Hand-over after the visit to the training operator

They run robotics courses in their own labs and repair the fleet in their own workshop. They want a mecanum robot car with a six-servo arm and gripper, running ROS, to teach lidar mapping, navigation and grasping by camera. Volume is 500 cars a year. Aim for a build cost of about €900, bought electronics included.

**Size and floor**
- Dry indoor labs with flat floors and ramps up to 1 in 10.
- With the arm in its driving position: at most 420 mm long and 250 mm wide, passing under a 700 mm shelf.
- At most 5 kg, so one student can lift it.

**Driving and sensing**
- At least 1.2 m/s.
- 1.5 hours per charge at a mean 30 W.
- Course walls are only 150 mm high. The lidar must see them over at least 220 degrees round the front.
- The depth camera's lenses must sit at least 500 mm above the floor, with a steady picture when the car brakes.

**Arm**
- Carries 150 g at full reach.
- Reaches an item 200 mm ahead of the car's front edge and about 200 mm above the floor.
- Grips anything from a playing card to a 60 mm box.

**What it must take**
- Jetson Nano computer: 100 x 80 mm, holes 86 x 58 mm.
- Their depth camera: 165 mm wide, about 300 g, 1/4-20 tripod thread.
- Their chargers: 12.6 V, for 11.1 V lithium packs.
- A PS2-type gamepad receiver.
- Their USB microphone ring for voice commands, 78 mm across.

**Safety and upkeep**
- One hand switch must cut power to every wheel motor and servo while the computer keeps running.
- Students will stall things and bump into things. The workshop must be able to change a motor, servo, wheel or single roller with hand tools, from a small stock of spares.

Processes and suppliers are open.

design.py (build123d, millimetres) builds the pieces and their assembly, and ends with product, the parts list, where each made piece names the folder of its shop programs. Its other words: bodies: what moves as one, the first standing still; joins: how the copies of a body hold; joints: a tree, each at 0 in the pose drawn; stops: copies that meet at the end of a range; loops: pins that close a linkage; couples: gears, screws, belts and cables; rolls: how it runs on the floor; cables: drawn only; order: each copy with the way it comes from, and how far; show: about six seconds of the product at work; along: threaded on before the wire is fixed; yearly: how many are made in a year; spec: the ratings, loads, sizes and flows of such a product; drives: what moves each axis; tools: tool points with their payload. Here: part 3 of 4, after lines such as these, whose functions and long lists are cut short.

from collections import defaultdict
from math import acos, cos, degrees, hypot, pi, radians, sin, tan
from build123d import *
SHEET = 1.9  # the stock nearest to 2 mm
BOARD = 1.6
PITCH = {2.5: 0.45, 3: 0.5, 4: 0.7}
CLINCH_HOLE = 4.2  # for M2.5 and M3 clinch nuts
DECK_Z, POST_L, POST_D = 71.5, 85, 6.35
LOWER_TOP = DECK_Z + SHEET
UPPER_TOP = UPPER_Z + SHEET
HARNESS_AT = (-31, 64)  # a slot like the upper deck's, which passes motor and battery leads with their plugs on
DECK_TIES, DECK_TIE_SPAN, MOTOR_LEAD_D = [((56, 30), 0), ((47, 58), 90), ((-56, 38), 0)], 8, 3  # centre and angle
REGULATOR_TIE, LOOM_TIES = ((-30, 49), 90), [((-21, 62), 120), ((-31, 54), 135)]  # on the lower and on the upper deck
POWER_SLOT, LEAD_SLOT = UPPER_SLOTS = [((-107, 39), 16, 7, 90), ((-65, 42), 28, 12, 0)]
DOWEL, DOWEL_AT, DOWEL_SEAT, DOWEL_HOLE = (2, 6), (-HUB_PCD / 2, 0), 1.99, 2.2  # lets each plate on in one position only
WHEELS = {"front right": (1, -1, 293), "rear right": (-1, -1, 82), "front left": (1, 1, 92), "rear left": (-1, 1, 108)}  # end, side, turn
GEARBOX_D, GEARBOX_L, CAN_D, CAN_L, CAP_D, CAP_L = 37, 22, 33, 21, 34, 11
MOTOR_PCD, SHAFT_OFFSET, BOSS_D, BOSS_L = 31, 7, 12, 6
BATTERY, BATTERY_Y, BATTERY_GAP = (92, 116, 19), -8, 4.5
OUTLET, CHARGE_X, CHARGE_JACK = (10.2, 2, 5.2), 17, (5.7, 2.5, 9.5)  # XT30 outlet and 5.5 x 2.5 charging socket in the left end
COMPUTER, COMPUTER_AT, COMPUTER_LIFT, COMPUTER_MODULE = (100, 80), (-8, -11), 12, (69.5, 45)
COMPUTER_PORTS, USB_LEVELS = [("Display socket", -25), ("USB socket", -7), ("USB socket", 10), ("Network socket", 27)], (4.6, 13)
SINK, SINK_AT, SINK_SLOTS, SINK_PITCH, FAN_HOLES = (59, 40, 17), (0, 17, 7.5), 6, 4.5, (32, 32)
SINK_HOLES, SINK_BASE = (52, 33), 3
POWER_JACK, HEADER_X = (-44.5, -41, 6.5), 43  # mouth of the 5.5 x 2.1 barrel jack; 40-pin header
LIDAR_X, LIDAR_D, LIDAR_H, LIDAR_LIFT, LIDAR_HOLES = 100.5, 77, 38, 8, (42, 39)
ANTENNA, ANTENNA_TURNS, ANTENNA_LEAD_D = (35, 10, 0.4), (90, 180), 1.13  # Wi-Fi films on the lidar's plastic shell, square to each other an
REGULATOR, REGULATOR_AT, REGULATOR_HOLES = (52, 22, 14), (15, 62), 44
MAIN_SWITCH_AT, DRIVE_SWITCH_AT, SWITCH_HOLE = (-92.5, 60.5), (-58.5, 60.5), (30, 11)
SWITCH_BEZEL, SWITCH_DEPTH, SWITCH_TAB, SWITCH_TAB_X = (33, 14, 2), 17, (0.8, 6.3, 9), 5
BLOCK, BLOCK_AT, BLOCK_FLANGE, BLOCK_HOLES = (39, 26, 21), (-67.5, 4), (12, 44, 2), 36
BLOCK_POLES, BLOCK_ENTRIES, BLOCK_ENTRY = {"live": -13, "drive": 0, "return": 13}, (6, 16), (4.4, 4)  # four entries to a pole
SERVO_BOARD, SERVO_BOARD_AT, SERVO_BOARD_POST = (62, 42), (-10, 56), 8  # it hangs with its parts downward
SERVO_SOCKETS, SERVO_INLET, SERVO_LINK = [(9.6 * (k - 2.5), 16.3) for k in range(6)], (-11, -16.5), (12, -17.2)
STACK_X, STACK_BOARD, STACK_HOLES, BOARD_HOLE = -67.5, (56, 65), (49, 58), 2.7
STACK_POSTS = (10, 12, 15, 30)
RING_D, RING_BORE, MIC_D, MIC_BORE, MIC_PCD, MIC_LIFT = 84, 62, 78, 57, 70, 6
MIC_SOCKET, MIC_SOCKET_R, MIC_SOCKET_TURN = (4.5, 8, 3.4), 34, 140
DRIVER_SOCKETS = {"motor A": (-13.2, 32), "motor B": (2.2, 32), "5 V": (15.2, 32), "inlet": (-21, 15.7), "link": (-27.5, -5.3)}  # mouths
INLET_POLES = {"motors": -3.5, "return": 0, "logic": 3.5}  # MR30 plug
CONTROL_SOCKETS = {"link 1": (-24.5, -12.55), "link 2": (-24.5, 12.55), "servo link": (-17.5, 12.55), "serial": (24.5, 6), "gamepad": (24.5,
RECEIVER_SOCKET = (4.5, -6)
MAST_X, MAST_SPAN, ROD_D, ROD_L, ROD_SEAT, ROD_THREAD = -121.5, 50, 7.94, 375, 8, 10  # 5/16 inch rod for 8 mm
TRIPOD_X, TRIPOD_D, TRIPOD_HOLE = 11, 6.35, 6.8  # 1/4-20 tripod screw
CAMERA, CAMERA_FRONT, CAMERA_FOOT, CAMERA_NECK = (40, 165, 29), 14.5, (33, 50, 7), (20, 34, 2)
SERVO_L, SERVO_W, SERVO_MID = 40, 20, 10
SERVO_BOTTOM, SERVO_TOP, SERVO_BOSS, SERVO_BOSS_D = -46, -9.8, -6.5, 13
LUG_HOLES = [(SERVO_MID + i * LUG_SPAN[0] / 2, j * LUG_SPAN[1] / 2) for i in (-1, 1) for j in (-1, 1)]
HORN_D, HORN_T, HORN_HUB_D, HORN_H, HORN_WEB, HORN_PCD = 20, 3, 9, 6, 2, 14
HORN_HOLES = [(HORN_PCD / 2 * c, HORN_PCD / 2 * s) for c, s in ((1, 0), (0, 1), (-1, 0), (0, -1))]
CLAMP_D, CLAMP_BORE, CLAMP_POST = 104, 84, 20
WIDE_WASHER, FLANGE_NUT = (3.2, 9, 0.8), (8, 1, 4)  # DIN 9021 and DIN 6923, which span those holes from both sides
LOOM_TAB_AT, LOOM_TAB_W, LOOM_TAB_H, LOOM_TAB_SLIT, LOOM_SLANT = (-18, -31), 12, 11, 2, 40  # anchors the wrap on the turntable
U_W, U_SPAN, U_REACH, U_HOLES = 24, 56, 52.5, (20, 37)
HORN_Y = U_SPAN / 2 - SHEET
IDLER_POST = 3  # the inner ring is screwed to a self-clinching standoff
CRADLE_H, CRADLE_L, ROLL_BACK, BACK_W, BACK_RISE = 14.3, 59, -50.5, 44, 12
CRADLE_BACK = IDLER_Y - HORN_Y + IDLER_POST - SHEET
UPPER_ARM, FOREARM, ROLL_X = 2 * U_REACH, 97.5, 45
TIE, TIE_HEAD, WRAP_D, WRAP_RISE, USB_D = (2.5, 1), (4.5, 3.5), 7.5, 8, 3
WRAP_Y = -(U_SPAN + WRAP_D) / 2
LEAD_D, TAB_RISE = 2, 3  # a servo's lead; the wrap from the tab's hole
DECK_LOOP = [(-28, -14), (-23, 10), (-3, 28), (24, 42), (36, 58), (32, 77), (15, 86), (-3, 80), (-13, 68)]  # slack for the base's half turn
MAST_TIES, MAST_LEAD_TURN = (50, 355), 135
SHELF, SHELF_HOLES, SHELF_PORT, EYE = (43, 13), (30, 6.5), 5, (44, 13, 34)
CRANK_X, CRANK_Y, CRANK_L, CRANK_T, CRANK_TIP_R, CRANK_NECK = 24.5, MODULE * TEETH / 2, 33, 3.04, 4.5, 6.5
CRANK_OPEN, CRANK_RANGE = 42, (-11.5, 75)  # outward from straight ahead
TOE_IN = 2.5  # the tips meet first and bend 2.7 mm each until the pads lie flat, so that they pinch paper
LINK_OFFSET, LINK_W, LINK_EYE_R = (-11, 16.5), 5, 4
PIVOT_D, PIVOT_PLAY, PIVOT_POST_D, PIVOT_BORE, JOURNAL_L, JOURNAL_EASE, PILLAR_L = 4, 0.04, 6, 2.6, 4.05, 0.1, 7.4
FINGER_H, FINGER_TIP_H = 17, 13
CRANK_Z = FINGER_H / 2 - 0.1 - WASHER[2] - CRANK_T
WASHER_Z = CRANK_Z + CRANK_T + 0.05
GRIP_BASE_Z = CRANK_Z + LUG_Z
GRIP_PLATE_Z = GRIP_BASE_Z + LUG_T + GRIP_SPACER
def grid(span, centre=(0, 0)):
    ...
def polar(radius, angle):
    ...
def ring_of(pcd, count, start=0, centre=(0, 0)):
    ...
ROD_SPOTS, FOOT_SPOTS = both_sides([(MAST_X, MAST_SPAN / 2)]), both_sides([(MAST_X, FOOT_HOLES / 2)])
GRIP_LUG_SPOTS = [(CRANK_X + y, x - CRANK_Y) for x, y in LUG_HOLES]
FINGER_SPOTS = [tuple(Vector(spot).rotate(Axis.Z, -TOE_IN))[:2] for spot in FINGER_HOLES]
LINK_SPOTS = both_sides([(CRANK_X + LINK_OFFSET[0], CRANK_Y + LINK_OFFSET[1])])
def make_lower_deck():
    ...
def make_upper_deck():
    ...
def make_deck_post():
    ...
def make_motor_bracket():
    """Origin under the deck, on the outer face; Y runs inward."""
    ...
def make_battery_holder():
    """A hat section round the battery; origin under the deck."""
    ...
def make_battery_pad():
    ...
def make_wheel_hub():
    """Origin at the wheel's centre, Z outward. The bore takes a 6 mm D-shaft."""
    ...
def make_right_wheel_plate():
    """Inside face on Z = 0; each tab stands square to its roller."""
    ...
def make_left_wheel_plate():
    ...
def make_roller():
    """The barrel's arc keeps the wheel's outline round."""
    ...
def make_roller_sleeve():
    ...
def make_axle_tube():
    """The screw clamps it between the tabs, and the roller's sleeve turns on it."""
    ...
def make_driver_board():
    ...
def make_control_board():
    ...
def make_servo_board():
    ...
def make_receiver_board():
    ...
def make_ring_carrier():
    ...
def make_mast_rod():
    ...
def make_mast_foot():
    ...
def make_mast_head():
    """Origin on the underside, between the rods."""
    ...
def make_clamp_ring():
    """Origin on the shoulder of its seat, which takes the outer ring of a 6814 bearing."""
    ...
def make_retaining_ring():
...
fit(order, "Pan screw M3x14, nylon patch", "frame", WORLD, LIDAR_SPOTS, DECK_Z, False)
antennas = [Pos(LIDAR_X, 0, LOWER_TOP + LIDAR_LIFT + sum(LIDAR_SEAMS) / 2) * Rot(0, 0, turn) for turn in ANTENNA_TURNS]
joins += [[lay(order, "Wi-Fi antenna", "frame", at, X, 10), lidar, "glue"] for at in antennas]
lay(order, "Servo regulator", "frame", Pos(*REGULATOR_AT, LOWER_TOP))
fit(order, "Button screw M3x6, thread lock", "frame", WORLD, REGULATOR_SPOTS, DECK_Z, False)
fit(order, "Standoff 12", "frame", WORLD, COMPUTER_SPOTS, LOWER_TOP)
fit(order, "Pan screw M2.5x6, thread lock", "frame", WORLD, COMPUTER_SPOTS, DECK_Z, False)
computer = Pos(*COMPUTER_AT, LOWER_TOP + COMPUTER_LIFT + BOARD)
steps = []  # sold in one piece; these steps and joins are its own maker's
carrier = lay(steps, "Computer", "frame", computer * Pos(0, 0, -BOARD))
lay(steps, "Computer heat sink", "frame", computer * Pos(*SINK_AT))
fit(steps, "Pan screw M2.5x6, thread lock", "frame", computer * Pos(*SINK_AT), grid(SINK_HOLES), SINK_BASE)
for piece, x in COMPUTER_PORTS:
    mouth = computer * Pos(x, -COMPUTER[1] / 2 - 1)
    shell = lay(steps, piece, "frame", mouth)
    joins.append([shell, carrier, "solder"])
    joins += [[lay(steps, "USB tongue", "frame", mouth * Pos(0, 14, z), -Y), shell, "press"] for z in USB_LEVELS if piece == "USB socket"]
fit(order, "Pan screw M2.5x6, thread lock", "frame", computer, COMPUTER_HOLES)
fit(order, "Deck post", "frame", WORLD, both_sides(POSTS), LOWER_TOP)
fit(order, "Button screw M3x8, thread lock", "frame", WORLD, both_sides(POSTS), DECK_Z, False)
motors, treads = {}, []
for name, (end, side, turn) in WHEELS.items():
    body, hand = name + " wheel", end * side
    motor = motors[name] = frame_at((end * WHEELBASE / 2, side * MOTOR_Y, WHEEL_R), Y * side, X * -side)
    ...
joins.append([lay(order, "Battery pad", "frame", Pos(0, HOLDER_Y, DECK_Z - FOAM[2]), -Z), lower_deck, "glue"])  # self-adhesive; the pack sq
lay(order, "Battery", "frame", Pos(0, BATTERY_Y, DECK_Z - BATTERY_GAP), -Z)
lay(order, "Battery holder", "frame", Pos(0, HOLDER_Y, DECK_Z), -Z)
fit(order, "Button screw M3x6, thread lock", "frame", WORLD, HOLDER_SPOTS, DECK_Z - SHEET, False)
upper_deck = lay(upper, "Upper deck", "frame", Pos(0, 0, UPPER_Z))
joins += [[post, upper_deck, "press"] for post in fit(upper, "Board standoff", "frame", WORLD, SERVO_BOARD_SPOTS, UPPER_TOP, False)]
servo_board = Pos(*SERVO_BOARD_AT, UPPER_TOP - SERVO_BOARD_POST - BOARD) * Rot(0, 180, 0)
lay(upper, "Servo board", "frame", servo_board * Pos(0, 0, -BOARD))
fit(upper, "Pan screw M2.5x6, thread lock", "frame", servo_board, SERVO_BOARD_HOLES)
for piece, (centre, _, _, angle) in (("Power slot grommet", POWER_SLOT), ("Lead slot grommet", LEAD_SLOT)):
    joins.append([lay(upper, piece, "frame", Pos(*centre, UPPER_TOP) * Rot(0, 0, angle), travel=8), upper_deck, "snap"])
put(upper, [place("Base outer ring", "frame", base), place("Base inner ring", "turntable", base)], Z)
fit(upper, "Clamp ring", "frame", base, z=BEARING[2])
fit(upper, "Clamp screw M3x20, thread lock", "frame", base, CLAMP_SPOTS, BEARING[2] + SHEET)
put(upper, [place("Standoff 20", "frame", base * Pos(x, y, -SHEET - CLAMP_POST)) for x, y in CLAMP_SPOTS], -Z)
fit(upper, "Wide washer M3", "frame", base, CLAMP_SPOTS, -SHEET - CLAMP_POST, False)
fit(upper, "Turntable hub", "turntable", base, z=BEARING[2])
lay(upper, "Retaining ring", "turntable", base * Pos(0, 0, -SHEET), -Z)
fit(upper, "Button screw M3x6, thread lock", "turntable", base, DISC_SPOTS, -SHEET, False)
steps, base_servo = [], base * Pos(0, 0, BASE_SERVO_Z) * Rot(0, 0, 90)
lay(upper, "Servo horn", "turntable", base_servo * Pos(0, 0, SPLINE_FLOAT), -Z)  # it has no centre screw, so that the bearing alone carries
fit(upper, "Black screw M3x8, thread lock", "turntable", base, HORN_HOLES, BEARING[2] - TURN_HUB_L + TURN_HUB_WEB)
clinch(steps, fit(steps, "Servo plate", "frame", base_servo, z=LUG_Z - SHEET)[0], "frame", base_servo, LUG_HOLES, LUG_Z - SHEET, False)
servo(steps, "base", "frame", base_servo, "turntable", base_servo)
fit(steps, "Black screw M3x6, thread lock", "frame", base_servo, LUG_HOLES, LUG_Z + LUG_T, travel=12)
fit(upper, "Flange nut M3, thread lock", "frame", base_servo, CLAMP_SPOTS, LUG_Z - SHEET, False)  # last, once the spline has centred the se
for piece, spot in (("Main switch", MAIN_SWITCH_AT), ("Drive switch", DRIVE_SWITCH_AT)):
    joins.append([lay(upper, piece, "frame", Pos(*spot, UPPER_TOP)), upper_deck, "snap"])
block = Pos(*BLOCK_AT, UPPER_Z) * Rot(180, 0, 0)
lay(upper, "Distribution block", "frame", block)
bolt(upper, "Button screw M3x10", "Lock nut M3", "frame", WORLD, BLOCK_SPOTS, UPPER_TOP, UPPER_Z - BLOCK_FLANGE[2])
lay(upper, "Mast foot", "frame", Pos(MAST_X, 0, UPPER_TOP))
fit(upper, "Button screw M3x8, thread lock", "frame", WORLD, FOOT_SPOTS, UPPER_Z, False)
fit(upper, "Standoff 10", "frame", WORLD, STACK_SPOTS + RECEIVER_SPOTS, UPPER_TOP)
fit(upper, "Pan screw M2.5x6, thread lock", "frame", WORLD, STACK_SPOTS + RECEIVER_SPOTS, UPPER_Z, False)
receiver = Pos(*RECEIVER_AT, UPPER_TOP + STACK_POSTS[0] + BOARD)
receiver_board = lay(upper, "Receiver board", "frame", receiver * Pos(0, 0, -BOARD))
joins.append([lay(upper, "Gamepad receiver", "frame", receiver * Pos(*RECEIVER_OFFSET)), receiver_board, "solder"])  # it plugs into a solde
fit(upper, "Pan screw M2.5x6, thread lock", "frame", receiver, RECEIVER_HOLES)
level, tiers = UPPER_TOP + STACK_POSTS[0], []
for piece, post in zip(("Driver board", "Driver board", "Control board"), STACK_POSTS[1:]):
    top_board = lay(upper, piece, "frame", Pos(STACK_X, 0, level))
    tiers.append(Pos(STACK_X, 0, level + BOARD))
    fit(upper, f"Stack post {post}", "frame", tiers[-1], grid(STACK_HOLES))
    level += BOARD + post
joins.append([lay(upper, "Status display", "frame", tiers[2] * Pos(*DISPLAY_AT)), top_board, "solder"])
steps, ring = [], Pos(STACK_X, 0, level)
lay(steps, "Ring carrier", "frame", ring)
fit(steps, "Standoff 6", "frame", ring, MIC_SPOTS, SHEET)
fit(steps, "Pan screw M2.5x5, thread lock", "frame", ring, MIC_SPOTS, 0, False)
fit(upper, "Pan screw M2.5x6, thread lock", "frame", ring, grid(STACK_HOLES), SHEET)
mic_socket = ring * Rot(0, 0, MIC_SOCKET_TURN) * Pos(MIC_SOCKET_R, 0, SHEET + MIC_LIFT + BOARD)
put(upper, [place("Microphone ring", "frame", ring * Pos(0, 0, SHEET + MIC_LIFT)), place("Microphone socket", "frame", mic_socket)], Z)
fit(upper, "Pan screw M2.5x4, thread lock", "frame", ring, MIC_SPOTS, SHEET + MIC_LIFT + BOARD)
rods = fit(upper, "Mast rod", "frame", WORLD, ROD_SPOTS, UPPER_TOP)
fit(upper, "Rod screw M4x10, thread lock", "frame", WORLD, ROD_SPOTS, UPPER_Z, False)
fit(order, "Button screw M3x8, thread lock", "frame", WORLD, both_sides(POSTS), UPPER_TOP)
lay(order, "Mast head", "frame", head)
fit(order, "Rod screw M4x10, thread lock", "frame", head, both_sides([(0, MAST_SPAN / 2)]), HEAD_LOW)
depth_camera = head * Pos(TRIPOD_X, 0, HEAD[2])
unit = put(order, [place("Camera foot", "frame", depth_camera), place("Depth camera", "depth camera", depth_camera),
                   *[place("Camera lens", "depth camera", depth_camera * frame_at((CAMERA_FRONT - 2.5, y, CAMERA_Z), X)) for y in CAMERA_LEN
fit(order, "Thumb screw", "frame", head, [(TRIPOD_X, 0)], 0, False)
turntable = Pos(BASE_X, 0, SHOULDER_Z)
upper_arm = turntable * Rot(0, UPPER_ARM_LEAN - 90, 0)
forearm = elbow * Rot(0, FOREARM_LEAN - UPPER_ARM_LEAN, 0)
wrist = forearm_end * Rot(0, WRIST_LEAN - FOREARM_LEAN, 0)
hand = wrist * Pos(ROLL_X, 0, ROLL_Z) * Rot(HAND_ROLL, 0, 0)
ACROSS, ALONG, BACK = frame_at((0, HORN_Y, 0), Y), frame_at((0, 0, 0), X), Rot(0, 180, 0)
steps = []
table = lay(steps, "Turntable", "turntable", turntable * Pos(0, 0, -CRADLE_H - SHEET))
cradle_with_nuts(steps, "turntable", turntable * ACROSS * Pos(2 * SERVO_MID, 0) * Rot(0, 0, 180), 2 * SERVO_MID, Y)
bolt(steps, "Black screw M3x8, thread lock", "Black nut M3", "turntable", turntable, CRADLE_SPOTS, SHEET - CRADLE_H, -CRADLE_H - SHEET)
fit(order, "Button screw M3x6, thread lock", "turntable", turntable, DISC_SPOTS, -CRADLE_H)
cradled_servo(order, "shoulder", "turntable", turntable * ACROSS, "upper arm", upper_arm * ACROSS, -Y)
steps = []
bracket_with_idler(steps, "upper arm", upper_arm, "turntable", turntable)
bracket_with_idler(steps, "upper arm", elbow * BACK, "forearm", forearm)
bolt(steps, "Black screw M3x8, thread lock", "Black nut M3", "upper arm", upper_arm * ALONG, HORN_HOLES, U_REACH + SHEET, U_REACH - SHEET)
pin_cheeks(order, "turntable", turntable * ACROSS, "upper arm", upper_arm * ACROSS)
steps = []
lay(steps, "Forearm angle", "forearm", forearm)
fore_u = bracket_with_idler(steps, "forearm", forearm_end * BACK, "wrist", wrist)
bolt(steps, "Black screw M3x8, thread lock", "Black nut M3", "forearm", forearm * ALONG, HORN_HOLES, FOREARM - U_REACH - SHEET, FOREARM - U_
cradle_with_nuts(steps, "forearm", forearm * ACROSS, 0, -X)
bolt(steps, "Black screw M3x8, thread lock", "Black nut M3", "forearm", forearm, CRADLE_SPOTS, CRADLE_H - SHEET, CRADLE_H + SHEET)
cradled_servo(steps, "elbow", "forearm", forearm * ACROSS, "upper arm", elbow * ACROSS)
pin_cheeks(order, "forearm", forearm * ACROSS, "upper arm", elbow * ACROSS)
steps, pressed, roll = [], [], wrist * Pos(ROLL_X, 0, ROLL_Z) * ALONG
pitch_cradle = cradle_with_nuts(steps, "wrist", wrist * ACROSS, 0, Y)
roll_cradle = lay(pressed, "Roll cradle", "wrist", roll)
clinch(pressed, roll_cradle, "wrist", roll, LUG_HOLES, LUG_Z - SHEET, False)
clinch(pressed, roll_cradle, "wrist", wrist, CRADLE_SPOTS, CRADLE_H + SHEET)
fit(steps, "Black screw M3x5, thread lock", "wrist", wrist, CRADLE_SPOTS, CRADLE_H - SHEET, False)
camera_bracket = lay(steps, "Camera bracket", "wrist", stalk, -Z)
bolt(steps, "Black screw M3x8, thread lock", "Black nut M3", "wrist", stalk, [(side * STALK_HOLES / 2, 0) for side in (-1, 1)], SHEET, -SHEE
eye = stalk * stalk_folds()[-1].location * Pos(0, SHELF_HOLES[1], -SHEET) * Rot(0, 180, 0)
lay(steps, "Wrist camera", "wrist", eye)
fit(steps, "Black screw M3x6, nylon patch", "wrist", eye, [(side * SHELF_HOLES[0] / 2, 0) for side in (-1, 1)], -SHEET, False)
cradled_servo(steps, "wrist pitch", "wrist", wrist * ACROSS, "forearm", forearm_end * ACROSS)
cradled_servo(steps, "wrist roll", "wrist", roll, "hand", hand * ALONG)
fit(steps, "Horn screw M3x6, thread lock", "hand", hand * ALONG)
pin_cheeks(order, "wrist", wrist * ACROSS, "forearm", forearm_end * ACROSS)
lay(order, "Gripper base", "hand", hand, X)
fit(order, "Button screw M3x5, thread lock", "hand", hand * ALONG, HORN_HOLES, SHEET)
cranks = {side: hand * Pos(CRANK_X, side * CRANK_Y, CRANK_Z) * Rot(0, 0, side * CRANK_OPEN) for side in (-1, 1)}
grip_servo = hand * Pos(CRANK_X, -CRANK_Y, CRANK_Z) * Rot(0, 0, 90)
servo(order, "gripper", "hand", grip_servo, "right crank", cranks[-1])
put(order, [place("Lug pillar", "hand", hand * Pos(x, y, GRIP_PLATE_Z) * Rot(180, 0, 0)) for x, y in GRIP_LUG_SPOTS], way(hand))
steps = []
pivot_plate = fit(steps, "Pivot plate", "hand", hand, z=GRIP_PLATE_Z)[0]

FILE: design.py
joins.append([lay(steps, "Pivot stud", "hand", hand * Pos(CRANK_X, CRANK_Y, GRIP_PLATE_Z), -Z, 18), pivot_plate, "press"])
clinch(steps, pivot_plate, "hand", hand, LINK_SPOTS, GRIP_PLATE_Z, False, 2.5)
mount(order, "pivot plate", steps, way(hand), 20)
bolt(order, "Pan screw M2.5x18", "Lock nut M2.5", "hand", hand, GRIP_LUG_SPOTS, GRIP_PLATE_Z + SHEET, GRIP_BASE_Z - SHEET, lambda spot: X)  # 0.25 N m
lay(order, "Servo horn", "right crank", cranks[-1], travel=8)
fit(order, "Horn screw M3x6, thread lock", "right crank", cranks[-1])
fit(order, "Pivot pillar", "hand", hand, LINK_SPOTS, GRIP_PLATE_Z + SHEET)
fit(order, "Idle pillar", "hand", hand, [(CRANK_X, CRANK_Y)], GRIP_PLATE_Z + SHEET)
gears, loops = [], []
for side, name in ((-1, "right"), (1, "left")):
    steps, body = [], name + " finger"
    tip = polar(CRANK_L, CRANK_OPEN)
    pin = hand * Pos(CRANK_X + tip[0], side * (CRANK_Y + tip[1]))
    finger = pin * Rot(90 - 90 * side, 0, 0)
    link = hand * Pos(*LINK_SPOTS[side > 0], CRANK_Z) * Rot(0, 0, side * CRANK_OPEN)
    pins, bolts = [(0, 0), (LINK_OFFSET[0], side * LINK_OFFSET[1])], [(x, side * y) for x, y in FINGER_SPOTS]
    blade = lay(steps, "Finger", body, finger * Rot(0, 0, -TOE_IN))
    joins.append([lay(steps, "Finger pad", body, finger * Rot(0, 0, -TOE_IN), X, 15), blade, "glue"])
    lay(steps, "Holder plate", body, finger * Pos(0, 0, -side * (FINGER_H + SHEET) / 2 - SHEET / 2), Z * -side)
    fit(steps, "Pivot post", body, pin, pins, -FINGER_H / 2)
    if side < 0:
        gears.append(lay(steps, "Drive crank", "right crank", cranks[side]))
    else:
        pressed = []
        gears.append(lay(pressed, "Idle crank", "left crank", cranks[side] * Pos(0, 0, CRANK_T) * Rot(180, 0, 0)))
        joins.append([lay(pressed, "Crank bush", "left crank", cranks[side], -Z, 8), gears[-1], "press"])
        mount(steps, "idle crank", pressed, way(hand), 30)
    lay(steps, "Gripper link", name + " link", link)
    fit(steps, "Nylon washer", body, pin, pins, WASHER_Z)
    lay(steps, "Holder plate", body, finger * Pos(0, 0, side * (FINGER_H + SHEET) / 2 - SHEET / 2), Z * side)
    bolt(steps, "Pan screw M2.5x25", "Lock nut M2.5", body, pin, pins + bolts, FINGER_H / 2 + SHEET, -FINGER_H / 2 - SHEET)
    mount(order, body, steps, way(hand), 35)
    hinge("gripper" if side < 0 else "left crank", "hand", name + " crank", cranks[side], Z * side, **({"range": [a - CRANK_OPEN for a in CRANK_RANGE]} if side < 0 else {}))
    hinge(name + " link", "hand", name + " link", link)
    hinge(body, name + " crank", body, pin)
    loops.append({"between": [name + " link", body], "at": point(pin, (*pins[1], 0)), "axis": way(hand)})
fit(order, "Crank screw M3x6, thread lock", "right crank", cranks[-1], HORN_HOLES, CRANK_T)
pillar_top = GRIP_PLATE_Z + SHEET + PILLAR_L + JOURNAL_L
fit(order, "Nylon washer", "hand", hand, LINK_SPOTS + [(CRANK_X, CRANK_Y)], WASHER_Z)
fit(order, "Pan screw M2.5x16, thread lock", "hand", hand, LINK_SPOTS, pillar_top)
fit(order, "Lock nut M2.5", "hand", hand, [(CRANK_X, CRANK_Y)], pillar_top)

# Ties, once the leads are laid
arm_tie = forearm * Pos(FOREARM - U_HOLES[1], WRAP_Y, WRAP_RISE) * Rot(0, -90, 0)
tie("Arm tie", "forearm", arm_tie, fore_u)
table_tie = turntable * Pos(LOOM_TAB_AT[0], LOOM_TAB_AT[1] - SHEET - WRAP_D / 2, LOOM_TAB_H - CRADLE_H) * Rot(0, -90 - LOOM_SLANT, 0) * Pos(TAB_RISE, 0, 0)
tie("Turntable tie", "turntable", table_tie, table)
wrist_ties = [wrist * frame_at((x, HORN_Y + CRADLE_BACK + 2 * SHEET + LEAD_D / 2, CRADLE_H + LEAD_D / 2), -X, Y) for x, _ in LUG_HOLES[::2]]
for at in wrist_ties:
    tie("Wrist tie", "wrist", at, pitch_cradle)
loom_ties = [Pos(*centre, UPPER_TOP + WRAP_D / 2) * Rot(0, 0, angle) * Rot(-90, 0, 0) for centre, angle in LOOM_TIES]
for at in loom_ties:
    tie("Loom tie", "frame", at, upper_deck)
deck_ties = [Pos(*centre, DECK_Z) * Rot(0, 0, angle) * Rot(90, 0, 0) for centre, angle in DECK_TIES] + [Pos(*REGULATOR_TIE[0], LOWER_TOP) * Rot(0, 0, REGULATOR_TIE[1]) * Rot(-90, 0, 0)]
for at in deck_ties:
    tie("Deck tie", "frame", at, lower_deck)
for height in MAST_TIES:
    tie("Mast tie", "frame", Pos(*ROD_SPOTS[1], UPPER_TOP + height) * Rot(0, 0, MAST_LEAD_TURN + 90), rods[1])

# ---------------------------------------------------------------- cables
# 11.1 V, 20 A: battery (protected and fused) > main switch > the block's live pole > logic pole of both driver boards (4 A fuse each) and drive switch. The returns meet in the block.
# The drive switch is the stop: it cuts the block's drive pole, and with it the motor pole of both driver boards (6.3 A fuse each) and the servo regulator; computer and controller run on.
# All drives at rated torque and the computer take 9.5 A; all stalled at once 25 A, of which the drive switch breaks 21.5 A. The switches are for 30 A DC, the block for 32 A, each tab
# and entry takes one lead, and fuse, XT30 and the 16 AWG leads bear 25 A for the second that a stall lasts: the encoders show a wheel's, the servo board a servo's.
# 6.8 V, 12 A (20 A peak): servo regulator > servo board's XT30 > rail switch > a shunt, a resettable fuse and a keyed, latching 8 A socket for each servo.
# Servos at rated torque and at stall: shoulder 1.8 and 5 A, elbow 1.3 and 3.7 A (fuses hold 2.6 A, and are for shorts), the others 0.9 and 2.6 A (1.5 A); together 6.8 and 19 A.
# The controller sends the pulses through 1k each and reads each servo's current over the ten-core servo link. It backs off a servo that stays over its rated current for 0.5 s,
# and the gripper holds at 0.7 A. If a servo's mean over 1 s still passes 1.3 times its rating, its monitor opens the rail switch by itself, and keeps it open until it is reset.
# 5.1 V, 5 A: lower driver board > Micro-Fit plug, 18 AWG lead > the computer's barrel jack: module, carrier, Wi-Fi card, both cameras and microphones take 3.2 A, 4.35 A at peak, when 4.77 V are left at least.
# 5.1 V, 5 A: upper driver board > lidar and control board (0.7 A). On each board the spare outlets, and the link with the encoders, have a resettable fuse of 0.75 A.
# 3.3 V, 0.3 A: control board > controller, inertial sensor, display, gamepad receiver.
# Wheel motors (0.6 A at rated, 2.15 A at peak torque): two 3.6 A bridges on each driver board, limited to 2.4 A, front pair below; one six-core lead each, with the encoder's supply and signals.
# Bridge inputs, encoder signals and the divided battery voltage pass between driver and control board in two eleven-core links. The controller shows and reports that voltage,
# sounds the buzzer at 10.5 V, and at 10 V parks the arm, stops the wheels and has the computer shut down. The rail switch's signal tells it of a stop.
# Cameras, microphones and the lidar's data go to the computer's four USB sockets. The controller's serial lead carries no supply, and ends in a housing that covers the whole 40-pin header.
# The user reaches the computer through its hotspot: the Wi-Fi card sits in the carrier's M.2 key E socket under the module, with a coaxial lead to each antenna
# A lead of several cores is one cable, a flat one has its thickness, the leads in the wrap share its centre line, and plugs are left off

cables = []
FRAMES = {"frame": WORLD, "turntable": turntable, "upper arm": upper_arm, "forearm": forearm, "wrist": wrist, "hand": hand}


def on(body, *spots):
    return [(body, Vector(point(FRAMES[body], spot))) for spot in spots]


def plug(body, frame, spot, direction, lead=3):
    """A cable's end and the straight bit that leaves it."""
    start = Vector(point(frame, spot))
    return [(body, start), (body, start + Vector(way(frame, direction)) * lead)]


def cable(d, finish, stops):
    legs = [(b - a).normalized() for (_, a), (_, b) in zip(stops, stops[1:])]
    headings = [legs[0], legs[0], *[(a + b).normalized() for a, b in zip(legs[1:-2], legs[2:-1])], legs[-1], legs[-1]]
    cables.append({"d": d, "finish": finish, "through": [[body, [round(v, 2) for v in spot], [round(v, 3) for v in heading]] for (body, spot), heading in zip(stops, headings)]})


def driver_plug(tier, name, pole=0):
    x, y = DRIVER_SOCKETS[name]
    return plug("frame", tiers[tier], (x, y + pole, 3), *((Y, STACK_BOARD[1] / 2 - y + 1) if y > 25 else (-X, STACK_BOARD[0] / 2 + x + 1)))


def control_plug(name):
    return plug("frame", tiers[2], (*CONTROL_SOCKETS[name], 4), Z, 2)


def servo_plug(spot, pole=0):
    return plug("frame", servo_board, (spot[0] + pole, spot[1], 4), Z, 8)


def usb_plug(socket, level):
    return plug("frame", computer, (COMPUTER_PORTS[socket][1], -COMPUTER[1] / 2 - 0.5, USB_LEVELS[level]), -Y, 2 - level)


def switch_tab(spot, side):
    return plug("frame", Pos(*spot, UPPER_TOP), (side * SWITCH_TAB_X, 0, -SWITCH_DEPTH - SWITCH_TAB[2]), -Z, 2)


def block_entry(pole, end, side):
    """end: 1 toward the nose; side: 1 to the left."""
    return plug("frame", block, (BLOCK_POLES[pole] + end * BLOCK_ENTRIES[0] / 2, -side * BLOCK_ENTRIES[1] / 2, BLOCK[2] - BLOCK_ENTRY[1]), Z, BLOCK_ENTRY[1] + 2)


def tied(body, at, spot=(0, 0)):
    """Through a tie, along its Z."""
    return [(body, Vector(point(at, (*spot, z)))) for z in (-TIE[0] / 2, TIE[0] / 2)]


def servo_lead(body, at):
    return plug(body, at, (SERVO_MID - SERVO_L / 2 - 1.8, 0, SERVO_BOTTOM + 3), -X, 2)


RUBBER, ORANGE, RED = "black rubber", "#e8671c plastic", "#b3201c plastic"
# The loom is tied on wrist, forearm, turntable and deck. Past the upper arm it stands free, in one bow of 216 mm that takes up elbow and shoulder together
# and bends on 3.5 diameters or more. Round the wrist it runs outside the fork's cheek, and crosses that cheek's plane only above the cradle's floor,
# where the cheek never comes. The pitch and gripper servos' leads go by way of a tie there
past_upper_arm = (on("upper arm", (108, -59, -21), (92, -70, -29), (72, -77, -35), (51, -76, -35), (33, -67, -27)) + on("turntable", (10, -54, 24), (-4, -42, 12))
                  + tied("turntable", table_tie) + on("turntable", (-32, -37, -8)))
down_arm = on("forearm", (82, -36, 5)) + tied("forearm", arm_tie) + on("forearm", (40, -35, 5), (24, -46, -4)) + past_upper_arm
deck_loop = (on("frame", (7, -39, 176.5), (-7, -40, 168.5), (-20, -33, 165), *[(x, y, UPPER_TOP + WRAP_D / 2 + 0.1) for x, y in DECK_LOOP])
             + tied("frame", loom_ties[0]) + tied("frame", loom_ties[1]))
down_slot = on("frame", (-39, 47, 166), (-49, 43, 168), (-56.5, 42, 162), (-56.5, 42, 150))
hand_wrap, wrap_mouth = on("wrist", (19, -37, 1), (14, -37, 1), (8, -37, 0.5), (3, -37, -1)), on("forearm", (91, -37, 3))
cable(WRAP_D, RUBBER, wrap_mouth + down_arm + deck_loop + down_slot[:1])  # spiral wrap round the arm's leads, which slide in it
cable(6.5, RUBBER, hand_wrap)  # and round those of the hand
to_board = down_arm + deck_loop + down_slot
servo_ways = [
    servo_lead("frame", base_servo) + on("frame", (48, -21, 117), (37, -27, 126), (12, -14, 129), (0, 20, 127), (8, 56, 122)),
    servo_lead("turntable", turntable * ACROSS) + on("turntable", (-20, -18, -2), (-25, -21, -9), (-27, -26, -13), (-29, -32, -12.5), (-36, -37, -11)) + deck_loop + down_slot,
    servo_lead("forearm", forearm * ACROSS) + on("forearm", (-20, -18, 3), (-22, -19, 11)) + on("upper arm", (95, -27, 21), (106, -31, 20), (111, -37, 10), (113, -48, -6))
    + past_upper_arm + deck_loop + down_slot,
    servo_lead("wrist", wrist * ACROSS) + on("wrist", (-22, -17, 2), (-26, -18, 9), (-22, -19, 15)) + tied("wrist", wrist_ties[0])[::-1] + on("wrist", (-7, -22, 19), (-3, -30, 20), (-6, -36, 11))
    + on("forearm", (111, -37, 14), (103, -37, 23), (90, -37, 19), (80, -36, 9)) + to_board[1:],
    servo_lead("wrist", roll) + on("wrist", (5, -20, 26), (16, -27, 22), (24, -33, 13), (24, -37, 4)) + hand_wrap[:3] + wrap_mouth + to_board,
    servo_lead("hand", grip_servo) + on("hand", (23, -37, -43), (14, -47, -50)) + on("wrist", (51, -51, -16), (48, -45, -1), (47, -32, 11), (42, -21, 15.5)) + tied("wrist", wrist_ties[1])
    + on("wrist", (28, -23, 16.5), (25, -32, 13), (24, -37, 4)) + hand_wrap[:3] + wrap_mouth + to_board,
]
for k, (stops, socket) in enumerate(zip(servo_ways, SERVO_SOCKETS)):
    x = SERVO_BOARD_AT[0] - socket[0]
    fan = on("frame", (-51, 44, 137), (-39, 53, 124)) if k else []
    cable(LEAD_D, ORANGE, stops + fan + on("frame", (x - 3, 68, 125)) + servo_plug(socket)[::-1])
cable(1.2, "grey plastic", servo_plug(SERVO_LINK) + on("frame", (-30, 38, 131), (-48, 36, 133), (-62, 38, 148), (-64, 38, 160), (-66, 40, 184), (-74, 36, 210), (-83, 19, 217)) + control_plug("servo link")[::-1])

cable(USB_D, RUBBER, plug("wrist", eye, (0, 0, 0), -Z, 1) + on("wrist", (-17, -4, 54), (-13, -17, 41), (-8, -30, 26), (-3, -36, 13)) + wrap_mouth + to_board
      + on("frame", (-51, 37, 137), (-36, 22, 127), (-23, -12, 120), (-8, -52, 120), (2, -63, 113)) + usb_plug(2, 1)[::-1])
mast_lead = [a + b for a, b in zip(ROD_SPOTS[1], polar((ROD_D + USB_D) / 2, MAST_LEAD_TURN))]
cable(USB_D, RUBBER, plug("depth camera", depth_camera, (CAMERA_FRONT - CAMERA[0], 0, CAMERA_Z - 6), -X, 1)
      + on("frame", (-148, -5, 558), (-152, -9, 545), (-146, -3, 532), (-138, 15, 531), (-129, 28, 526), *[(*mast_lead, UPPER_TOP + z) for z in (MAST_TIES[1], MAST_TIES[1] - 20, MAST_TIES[0] + 20, MAST_TIES[0], MAST_TIES[0] - 6)],
           (-120, 38, 190), (-104, 49, 178), (-82, 49, 173), (-71, 45, 167), (-68.5, 44.5, 155), (-61, 36, 134), (-40, 20, 121), (-28, -15, 117), (-10, -56, 116), (2, -67, 104)) + usb_plug(2, 0)[::-1])

cable(USB_D, RUBBER, plug("frame", mic_socket, (MIC_SOCKET[0] / 2 - 2.5, 0, MIC_SOCKET[2] / 2), X, 6)
      + on("frame", (-103, 34, 236), (-96, 44, 218), (-76, 47, 196), (-69, 42, 174), (-68, 40, 156), (-61, 32, 138), (-43, 19, 128), (-35, -18, 122), (-23, -50, 119), (-15, -63, 113)) + usb_plug(1, 1)[::-1])


def through_slot(x, y):
    """Up through the lower deck, at a place in its slot."""
    x, y = HARNESS_AT[0] + x, HARNESS_AT[1] + y
    return on("frame", (x, y, DECK_Z - 5), (x, y, LOWER_TOP + 6))


def through_tie(k, side):
    (x, y), angle = DECK_TIES[k]
    return on("frame", *[point(Pos(x, y, DECK_Z) * Rot(0, 0, angle), (side * MOTOR_LEAD_D / 2, along, -MOTOR_LEAD_D / 2 - 0.1)) for along in (-2, 2)])


motor_ways = {
    "front right": on("frame", (60, -4, 47), (56, 9, 55), (54.5, 20, 66)) + through_tie(0, -1) + on("frame", (54.5, 48, 69)) + through_tie(1, -1)
                   + on("frame", (37, 57, 66.5), (20, 58, 64), (-10, 61, 59), (-22, 62, 58)) + through_slot(1, -2),
    "front left": on("frame", (111, 8, 50), (106, 9, 62), (85, 10, 66), (65, 15, 65), (58, 22, 68)) + through_tie(0, 1) + on("frame", (57.5, 50, 69)) + through_tie(1, 1)
                  + on("frame", (37, 61, 66.5), (20, 62, 64), (-10, 66, 59), (-22, 66, 58)) + through_slot(1, 2),
    "rear right": on("frame", (-111, -8, 50), (-106, -7, 62), (-85, 0, 66), (-66, 15, 64), (-58, 27, 68)) + through_tie(2, -1) + on("frame", (-57, 53, 64), (-48, 65, 57)) + through_slot(-7, 2),
    "rear left": on("frame", (-59, 13, 46), (-55, 20, 56), (-54.5, 28, 67)) + through_tie(2, 1) + on("frame", (-54, 52, 64), (-47, 61, 57)) + through_slot(-7, -2),
}
for name, (end, side, _) in WHEELS.items():
    tier, socket = int(end < 0), "motor A" if side < 0 else "motor B"
    x, y = STACK_X + DRIVER_SOCKETS[socket][0] + 2 * (side < 0), 40.3 + 3.2 * tier
    cable(MOTOR_LEAD_D, RUBBER, plug("frame", motors[name], (-CAP_D / 2, SHAFT_OFFSET, -GEARBOX_L - CAN_L - CAP_L / 2), -X, 1) + motor_ways[name]
          + on("frame", (-37 - 8 * tier, 60 + 2 * side, 105), (x + 8, y + 2, 140), (x + 3.5, y, 157), (x + 2.5, y, 166 + 11 * tier)) + driver_plug(tier, socket)[::-1])

regulator = Pos(*REGULATOR_AT, LOWER_TOP + 6)
pack_end = Pos(0, BATTERY_Y + BATTERY[1] / 2 + OUTLET[1], DECK_Z - BATTERY_GAP - BATTERY[2] / 2)
cable(3, RED, plug("frame", pack_end, (-2.5, 0, 0), Y, 1) + on("frame", (-10, 61, 54), (-26, 62, 54)) + through_slot(-3, -2)
      + on("frame", (-42, 66, 102), (-62, 68, 114), (-88, 64, 118)) + switch_tab(MAIN_SWITCH_AT, -1)[::-1])
cable(3, RUBBER, plug("frame", pack_end, (2.5, 0, 0), Y, 1) + on("frame", (-6, 64, 53), (-26, 66, 53)) + through_slot(-3, 2)
      + on("frame", (-39, 64, 92), (-48, 48, 104), (-52, 22, 117)) + block_entry("return", 1, 1)[::-1])
cable(3, RED, switch_tab(MAIN_SWITCH_AT, 1) + on("frame", (-87, 50, 122), (-84, 23, 123)) + block_entry("live", -1, 1)[::-1])
cable(3, RED, block_entry("live", 1, 1) + on("frame", (-76, 23, 123), (-66, 50, 121)) + switch_tab(DRIVE_SWITCH_AT, -1)[::-1])
cable(3, RED, switch_tab(DRIVE_SWITCH_AT, 1) + on("frame", (-56, 51, 118), (-68, 23, 119)) + block_entry("drive", -1, 1)[::-1])
for pole, end, colour, y in (("drive", 1, RED, -6), ("return", -1, RUBBER, -2)):
    cable(2.5, colour, plug("frame", regulator, (-REGULATOR[0] / 2, y, 0), -X, 1) + tied("frame", deck_ties[-1], (-end * MOTOR_LEAD_D / 2, -MOTOR_LEAD_D / 2))
          + on("frame", (-43, 47 - 2 * end, 80), (-56 - 3 * end, 33, 97), (-61 - 3 * end, 17, 119)) + block_entry(pole, end, 1)[::-1])
for tier in (0, 1):
    x, z = POWER_SLOT[0][0] + 1.3 - 2.6 * tier, 175 + 13.6 * tier
    for (name, aside), pole, sag in zip(INLET_POLES.items(), ("drive", "return", "live"), (121, 117, 125)):
        y, entry = POWER_SLOT[0][1] - aside, block_entry(pole, 1 - 2 * tier, -1)
        feed = entry + on("frame", (entry[0][1].X - 6, -2 - 2 * tier, sag + 2), (-95 - 2 * tier, 13 - 2 * tier, sag), (x + 1, y - 7, 130))
        cable(2.5, RUBBER if pole == "return" else RED, feed + on("frame", (x, y, 145), (x, y, 156), (x, y, 163), (x - 3, y - 8, z - 1 - aside / 2), (x + 0.5, 19 + aside, z))
              + driver_plug(tier, "inlet", aside)[::-1])
    x, y = CONTROL_SOCKETS[f"link {tier + 1}"]
    cable(1.2, "grey plastic", driver_plug(tier, "link") + on("frame", (-103 + 2 * tier, -5, 181 + 12 * tier), (-102 + 2 * tier, y, 207), (-97, y, 214)) + control_plug(f"link {tier + 1}")[::-1])
for pole, colour in ((-1, RUBBER), (1, RED)):
    cable(2.5, colour, plug("frame", regulator, (-REGULATOR[0] / 2, 5 - 2 * pole, 0), -X, 1) + on("frame", (-20, 66 - 2 * pole, 88), (-14 - 2 * pole, 58 - 2 * pole, 104), (-1 - 2.5 * pole, 43, 119))
          + servo_plug(SERVO_INLET, 2.5 * pole)[::-1])
cable(2.5, RUBBER, driver_plug(0, "5 V") + on("frame", (-55, 39, 175), (-62, 41, 169), (-64.5, 41.5, 156), (-57, 32, 134), (-43, 14, 121), (-48, -22, 114), (-64, -54, 104), (-58, -65, 96)) + plug("frame", computer, POWER_JACK, -Y, 3)[::-1])
cable(1.5, RUBBER, control_plug("serial") + on("frame", (-44, 10, 217), (-48, 22, 220), (-54, 35, 216), (-62, 44, 200), (-64, 46, 175), (-62, 46, 157), (-50, 38, 130), (0, 28, 122), (31, 12, 111))
      + plug("frame", computer, (HEADER_X, 15, 8.5), Z)[::-1])
lidar_lead = plug("frame", Pos(LIDAR_X, 0, LOWER_TOP + LIDAR_LIFT + 4) * Rot(0, 0, 160), (LIDAR_D / 2, 0, 0), X, 1)
cable(2.5, RUBBER, lidar_lead + on("frame", (53, 11, 82), (42, -4, 78), (14, -30, 77), (-8, -54, 78), (-14, -67, 82), (-15, -63, 91)) + usb_plug(1, 0)[::-1])
cable(2.5, RED, lidar_lead + on("frame", (55, 17, 90), (48, 26, 105), (30, 36, 110), (0, 41, 120), (-45, 47, 127), (-62, 46, 140), (-65, 45.3, 157), (-62, 45, 177), (-54, 42, 187)) + driver_plug(1, "5 V")[::-1])
antenna_ways = [(Y, on("frame", (80, 39, 95), (50, 30, 90)), 38), (-Y, on("frame", (57, 11, 97), (47, 18, 95), (39, 23, 91)), 35)]
for at, (along, stops, y) in zip(antennas, antenna_ways):
    feed = plug("frame", at, (LIDAR_D / 2 + ANTENNA[2] + ANTENNA_LEAD_D / 2, 0, 0), along)
    cable(ANTENNA_LEAD_D, RUBBER, feed + stops + plug("frame", computer, (SINK_AT[0] + COMPUTER_MODULE[0] / 2, y, 3), X)[::-1])
cable(1.2, "grey plastic", plug("frame", receiver, (*RECEIVER_SOCKET, 4), Z) + on("frame", (-102, -43, 185), (-99, -30, 190), (-98, -20, 212), (-86, -14, 219), (-52, -9, 217)) + control_plug("gamepad")[::-1])

# ---------------------------------------------------------------- pieces

SILVER, BLACK, BRIGHT = "aluminium", "#1b1b1d anodised", "stainless steel"
SHEET_ALLOY, BAR_ALLOY = "aluminium 5052-H32", "aluminium 6061-T6"
MADE = {
    "Lower deck": (SHEET_ALLOY, SILVER), "Upper deck": (SHEET_ALLOY, SILVER), "Deck post": ("brass C360", "chrome"),
    "Motor bracket": ("steel DC01", "#1b1b1d paint"), "Battery holder": (SHEET_ALLOY, BLACK), "Battery pad": ("foam", "black foam"),
    "Wheel hub": (BAR_ALLOY, SILVER), "Right wheel plate": (SHEET_ALLOY, SILVER), "Left wheel plate": (SHEET_ALLOY, SILVER),
    "Roller": ("rubber NR", "black rubber"), "Roller sleeve": ("brass C260", "brass"), "Axle tube": ("stainless steel 304", BRIGHT),
    "Driver board": ("FR4", "green plastic"), "Control board": ("FR4", "green plastic"), "Receiver board": ("FR4", "green plastic"),
    "Ring carrier": (SHEET_ALLOY, "#4a4b50 anodised"), "Mast rod": ("stainless steel 304", "chrome"), "Mast foot": (BAR_ALLOY, BLACK), "Mast head": (BAR_ALLOY, BLACK),
    "Clamp ring": (BAR_ALLOY, BLACK), "Retaining ring": (SHEET_ALLOY, BLACK), "Turntable": (SHEET_ALLOY, BLACK), "Servo plate": (SHEET_ALLOY, BLACK),
    "Turntable hub": (BAR_ALLOY, SILVER), "U bracket": (SHEET_ALLOY, BLACK), "Servo cradle": (SHEET_ALLOY, BLACK),
    "Roll cradle": (SHEET_ALLOY, BLACK), "Forearm angle": (SHEET_ALLOY, BLACK), "Camera bracket": (SHEET_ALLOY, BLACK),
    "Gripper base": (SHEET_ALLOY, BLACK), "Pivot plate": (SHEET_ALLOY, BLACK), "Drive crank": (BAR_ALLOY, BLACK), "Idle crank": (BAR_ALLOY, BLACK),
    "Gripper link": (BAR_ALLOY, BLACK), "Pivot post": ("brass C360", "nickel"), "Pivot pillar": ("brass C360", "nickel"), "Holder plate": (SHEET_ALLOY, BLACK),
    "Idle pillar": ("brass C360", "nickel"), "Crank bush": ("brass C360", "brass"), "Finger": ("TPU", "#74d4e4 plastic"), "Finger pad": ("rubber NBR", "#b9161c plastic"),
    "Servo board": ("FR4", "green plastic"), "Lug pillar": ("brass C360", "nickel"),
}


def thread(d, spot, start, end, male=False):
    return {"male": male, "d": d, "pitch": PITCH.get(d, 1.27), "from": [*spot, start], "to": [*spot, end]}


def bought(name, finish, material, grams, threads=()):
    return {"bought": name, "finish": finish, "material": material, "grams": grams, **({"threads": list(threads)} if threads else {})}


def standoff(d, length, male=False):
    threads = [thread(d, (0, 0), length, length - STANDOFF_STUD[d] - 1), thread(d, (0, 0), 0, -STANDOFF_STUD[d], True)] if male else [thread(d, (0, 0), length, 0)]
    return bought(f"hexagon standoff M{d} x {length}, {'male' if male else 'female'}-female", "brass", "brass", round(0.12 * length, 1), threads)


GEARMOTOR = "37 mm brushed DC gear motor 12 V 4.8 W, 1:30, with Hall encoder"
SERVO = "digital metal-gear servo 20 kg cm, 6.8 V 2.6 A at stall, 180 degrees, with potentiometer"
ELBOW_SERVO = "digital metal-gear servo 30 kg cm, 6.8 V 3.7 A at stall, 180 degrees, with potentiometer"  # a stronger grade in the same standard case
SHOULDER_SERVO = "digital coreless steel-gear servo 45 kg cm, 6.8 V 5 A at stall, 180 degrees, with potentiometer"  # likewise
SERVOS = {"Servo": (SERVO, 60), "Elbow servo": (ELBOW_SERVO, 62), "Shoulder servo": (SHOULDER_SERVO, 72)}  # with their grams
MICROPHONES = "six-microphone ring array with USB audio, 5 V 0.5 W"
JETSON = "Jetson Nano single-board computer 5 V 10 W, with dual-band M.2 Wi-Fi card"
ASTRA = "structured-light depth camera on a tilting foot with torque hinge, USB 5 V 2.4 W"
ROCKER = "snap-in rocker switch 30 A at 12 V DC, 30 x 11 cut-out, 6.3 mm tabs"
DARK, STEEL = "#161618 plastic", "steel"
BOUGHT = {
    "Gearmotor": bought(GEARMOTOR, "zinc steel", STEEL, 138, [thread(3, spot, 0, -5.5) for spot in ring_of(MOTOR_PCD, 6, centre=(0, SHAFT_OFFSET))]),
    "Motor shaft": bought(GEARMOTOR, BRIGHT, STEEL, 6), "Encoder cap": bought(GEARMOTOR, DARK, "ABS", 7), "Encoder socket": bought(GEARMOTOR, "white plastic", "PA6", 1),
    "Battery": bought("lithium battery pack 11.1 V 5.1 Ah with protection board, thermistor, 20 A fuse, XT30 outlet and 12.6 V charging socket", "#1f56c4 plastic", "PVC", 340),
    "Computer": bought(JETSON, "#1d2019 plastic", "FR4", 62, [thread(2.5, spot, BOARD + SINK_AT[2], BOARD + SINK_AT[2] - 5) for spot in grid(SINK_HOLES, SINK_AT)]), "Computer heat sink": bought(JETSON, BLACK, "aluminium", 58),
    "Display socket": bought(JETSON, "nickel", STEEL, 6), "USB socket": bought(JETSON, "nickel", STEEL, 5), "Network socket": bought(JETSON, "nickel", STEEL, 4),
    "USB tongue": bought(JETSON, "#2a6fd0 plastic", "PA6", 0.2),
    "Lidar": bought("360 degree time-of-flight lidar with USB data lead, 5 V 2 W", "#222426 plastic", "PC", 190, [thread(3, spot, 0, 6) for spot in grid(LIDAR_HOLES)]),
    "Wi-Fi antenna": bought("self-adhesive film antenna 2.4 and 5 GHz, 35 x 10, with coaxial lead and MHF4 plug", DARK, "PET", 0.5),
    "Servo regulator": bought("step-down converter module 12 V to 6.8 V 12 A, 20 A peak", BLACK, "aluminium", 40, [thread(3, (i * REGULATOR_HOLES / 2, 0), 0, 6) for i in (-1, 1)]),
    "Main switch": bought(ROCKER, DARK, "PA6", 8), "Drive switch": bought(ROCKER, RED, "PA6", 8),

    "Distribution block": bought("push-in distribution block, three poles of four entries, 4 mm2, 32 A", "grey plastic", "PA6", 22),
    "Status display": bought("0.96 inch OLED display module 3.3 V 0.1 W", "#55606b plastic", "glass", 4),
    "Gamepad receiver": bought("2.4 GHz gamepad receiver 3.3 V 0.1 W", DARK, "ABS", 9),
    "Microphone ring": bought(MICROPHONES, "#77787c plastic", "FR4", 8), "Microphone socket": bought(MICROPHONES, "white plastic", "PA6", 0.2),
    "Depth camera": bought(ASTRA, DARK, "ABS", 262), "Camera foot": bought(ASTRA, DARK, "ABS", 35, [thread(TRIPOD_D, (0, 0), 0, 6.5)]), "Camera lens": bought(ASTRA, "#3a3d42 plastic", "glass", 1),
    "Thumb screw": bought("camera thumb screw 1/4-20 x 17", DARK, STEEL, 10, [thread(TRIPOD_D, (0, 0), 0, -17, True)]),
    "Wrist camera": bought("box camera with brass M3 inserts, USB 5 V 0.7 W", DARK, "ABS", 22, [thread(3, (i * SHELF_HOLES[0] / 2, 0), 0, 5.5) for i in (-1, 1)]),
    **{kind + " case": bought(name, DARK, "PA6", grams - 2) for kind, (name, grams) in SERVOS.items()},
    **{kind + " output": bought(name, "brass", STEEL, 2, [thread(3, (0, 0), -HORN_WEB, -HORN_WEB - 6)]) for kind, (name, _) in SERVOS.items()},
    "Servo horn": bought("aluminium disc horn, 25 teeth, 20 mm, four M3 on a 14 mm circle", SILVER, "aluminium", 2.7, [thread(3, spot, 0, -HORN_T) for spot in HORN_HOLES]),
    "Base outer ring": bought("ball bearing 6814-2Z, 70 x 90 x 10", "chrome", STEEL, 85), "Base inner ring": bought("ball bearing 6814-2Z, 70 x 90 x 10", "chrome", STEEL, 55),
    "Idler outer ring": bought("flanged ball bearing F693-2Z, 3 x 8 x 4", "brass", STEEL, 0.7), "Idler inner ring": bought("flanged ball bearing F693-2Z, 3 x 8 x 4", BRIGHT, STEEL, 0.3),
    "Power slot grommet": bought("oval rubber grommet for a 16 x 7 slot", RUBBER, "rubber", 0.3), "Lead slot grommet": bought("oval rubber grommet for a 28 x 12 slot", RUBBER, "rubber", 0.6),
    "Arm tie": bought("nylon cable tie 2.5 x 100", DARK, "PA6", 0.2), "Mast tie": bought("nylon cable tie 2.5 x 60", "#d9d9d6 plastic", "PA6", 0.2),
    "Deck tie": bought("nylon cable tie 2.5 x 60", "#d9d9d6 plastic", "PA6", 0.2),
    **{name: bought("nylon cable tie 2.5 x 100", DARK, "PA6", 0.2) for name in ("Turntable tie", "Wrist tie", "Loom tie")},
    "Spacer 8": bought("round spacer 3.2 x 5 x 8", "brass", "brass", 0.8),
    "Standoff 6": standoff(2.5, MIC_LIFT), "Standoff 10": standoff(2.5, STACK_POSTS[0]), "Standoff 12": standoff(2.5, COMPUTER_LIFT), "Standoff 20": standoff(3, CLAMP_POST, True),
    **{f"Stack post {length}": standoff(2.5, length, True) for length in STACK_POSTS[1:]},
    **{name: {"bought": f"{standard} M{d}x{length}", "finish": "blackened steel" if "Black" in name else BRIGHT} for name, (standard, d, length) in SCREWS.items()},
    "Set screw M3x4, thread lock": {"bought": "ISO4026 M3x4"}, "Black nut M3": {"bought": "ISO4032 M3", "finish": "blackened steel"},
    "Flange nut M3, thread lock": bought("hexagon flange nut DIN 6923 M3", BRIGHT, "stainless steel", 0.8, [thread(3, (0, 0), 0, FLANGE_NUT[2])]),
    "Wide washer M3": bought("wide washer DIN 9021 M3, 3.2 x 9 x 0.8", BRIGHT, "stainless steel", 0.35), "Board standoff": {"bought": f"STANDOFF M2.5x{SERVO_BOARD_POST}"},
    "Nut M2": {"bought": "ISO4032 M2"}, "Hub dowel": {"bought": f"ISO2338 {DOWEL[0]}x{DOWEL[1]}"}, "Idler standoff": {"bought": f"STANDOFF M3x{IDLER_POST}"},
    "Lock nut M3": {"bought": "ISO10511 M3"}, "Lock nut M2.5": {"bought": "ISO10511 M2.5"},
    "Clinch nut M3": {"bought": "CLINCH M3"}, "Clinch nut M2.5": {"bought": "CLINCH M2.5"},
    "Pivot stud": {"bought": "STUD M2.5x18"}, "Nylon washer": {"bought": "NYLON M4", "finish": "white plastic"},
}


def copies(name, piece=None):
    piece = piece or make_screw(*SCREWS[name])
    return [at * piece for at in places[name]]


if __name__ == "__main__":
    assembly = Compound(children=[
        *copies("Lower deck", make_lower_deck()),  # Lower deck
        *copies("Upper deck", make_upper_deck()),  # Upper deck
        *copies("Deck post", make_deck_post()),  # Deck post
        *copies("Motor bracket", make_motor_bracket()),  # Motor bracket
        *copies("Battery holder", make_battery_holder()),  # Battery holder
        *copies("Battery pad", make_battery_pad()),  # Battery pad
        *copies("Wheel hub", make_wheel_hub()),  # Wheel hub
        *copies("Right wheel plate", make_right_wheel_plate()),  # Right wheel plate
        *copies("Left wheel plate", make_left_wheel_plate()),  # Left wheel plate
        *copies("Roller", make_roller()),  # Roller
        *copies("Roller sleeve", make_roller_sleeve()),  # Roller sleeve
        *copies("Axle tube", make_axle_tube()),  # Axle tube
        *copies("Driver board", make_driver_board()),  # Driver board
        *copies("Control board", make_control_board()),  # Control board
        *copies("Servo board", make_servo_board()),  # Servo board
        *copies("Receiver board", make_receiver_board()),  # Receiver board
        *copies("Ring carrier", make_ring_carrier()),  # Ring carrier
        *copies("Mast rod", make_mast_rod()),  # Mast rod
        *copies("Mast foot", make_mast_foot()),  # Mast foot
        *copies("Mast head", make_mast_head()),  # Mast head
        *copies("Clamp ring", make_clamp_ring()),  # Clamp ring
        *copies("Retaining ring", make_retaining_ring()),  # Retaining ring
        *copies("Turntable", make_turntable()),  # Turntable
        *copies("Servo plate", make_servo_plate()),  # Servo plate
        *copies("Turntable hub", make_turntable_hub()),  # Turntable hub
        *copies("U bracket", make_u_bracket()),  # U bracket
        *copies("Servo cradle", make_servo_cradle()),  # Servo cradle
        *copies("Roll cradle", make_roll_cradle()),  # Roll cradle
        *copies("Forearm angle", make_forearm_angle()),  # Forearm angle
        *copies("Camera bracket", make_camera_bracket()),  # Camera bracket
        *copies("Gripper base", make_gripper_base()),  # Gripper base
        *copies("Pivot plate", make_pivot_plate()),  # Pivot plate
        *copies("Drive crank", make_drive_crank()),  # Drive crank
        *copies("Idle crank", make_idle_crank()),  # Idle crank
        *copies("Gripper link", make_gripper_link()),  # Gripper link
        *copies("Pivot post", make_pivot_post()),  # Pivot post
        *copies("Pivot pillar", make_pivot_pillar()),  # Pivot pillar
        *copies("Idle pillar", make_idle_pillar()),  # Idle pillar
        *copies("Lug pillar", make_lug_pillar()),  # Lug pillar
        *copies("Crank bush", make_crank_bush()),  # Crank bush
        *copies("Holder plate", make_holder_plate()),  # Holder plate
        *copies("Finger", make_finger()),  # Finger
        *copies("Finger pad", make_finger_pad()),  # Finger pad
        *copies("Gearmotor", make_gearmotor()),  # Gearmotor
        *copies("Motor shaft", make_motor_shaft()),  # Motor shaft
        *copies("Encoder cap", make_encoder_cap()),  # Encoder cap
        *copies("Encoder socket", make_encoder_socket()),  # Encoder socket
        *copies("Battery", make_battery()),  # Battery
        *copies("Computer", make_computer()),  # Computer
        *copies("Computer heat sink", make_heat_sink()),  # Computer heat sink
        *copies("Display socket", make_display_socket()),  # Display socket
        *copies("USB socket", make_usb_socket()),  # USB socket
        *copies("Network socket", make_network_socket()),  # Network socket
        *copies("USB tongue", make_usb_tongue()),  # USB tongue
        *copies("Lidar", make_lidar()),  # Lidar
        *copies("Wi-Fi antenna", make_antenna()),  # Wi-Fi antenna
        *copies("Servo regulator", make_servo_regulator()),  # Servo regulator
        *copies("Main switch", make_rocker_switch()),  # Main switch
        *copies("Drive switch", make_rocker_switch()),  # Drive switch
        *copies("Distribution block", make_distribution_block()),  # Distribution block
        *copies("Status display", make_status_display()),  # Status display
        *copies("Gamepad receiver", make_gamepad_receiver()),  # Gamepad receiver
        *copies("Microphone ring", make_microphone_ring()),  # Microphone ring
        *copies("Microphone socket", make_microphone_socket()),  # Microphone socket
        *copies("Camera foot", make_camera_foot()),  # Camera foot
        *copies("Depth camera", make_depth_camera()),  # Depth camera
        *copies("Camera lens", make_camera_lens()),  # Camera lens
        *copies("Thumb screw", make_thumb_screw()),  # Thumb screw
        *copies("Wrist camera", make_wrist_camera()),  # Wrist camera
        *copies("Servo case", make_servo_case()),  # Servo case
        *copies("Servo output", make_servo_output()),  # Servo output
        *copies("Shoulder servo case", make_servo_case()),  # Shoulder servo case
        *copies("Shoulder servo output", make_servo_output()),  # Shoulder servo output
        *copies("Elbow servo case", make_servo_case()),  # Elbow servo case
        *copies("Elbow servo output", make_servo_output()),  # Elbow servo output
        *copies("Servo horn", make_servo_horn()),  # Servo horn
        *copies("Base outer ring", make_base_outer_ring()),  # Base outer ring
        *copies("Base inner ring", make_base_inner_ring()),  # Base inner ring
        *copies("Idler outer ring", make_idler_outer_ring()),  # Idler outer ring
        *copies("Idler inner ring", make_idler_inner_ring()),  # Idler inner ring
        *copies("Idler standoff", tube(3, CLINCH_HOLE, IDLER_POST)),  # Idler standoff
        *copies("Board standoff", tube(2.5, CLINCH_HOLE, SERVO_BOARD_POST)),  # Board standoff
        *copies("Power slot grommet", make_power_slot_grommet()),  # Power slot grommet
        *copies("Lead slot grommet", make_lead_slot_grommet()),  # Lead slot grommet
        *copies("Arm tie", make_arm_tie()),  # Arm tie
        *copies("Turntable tie", make_turntable_tie()),  # Turntable tie
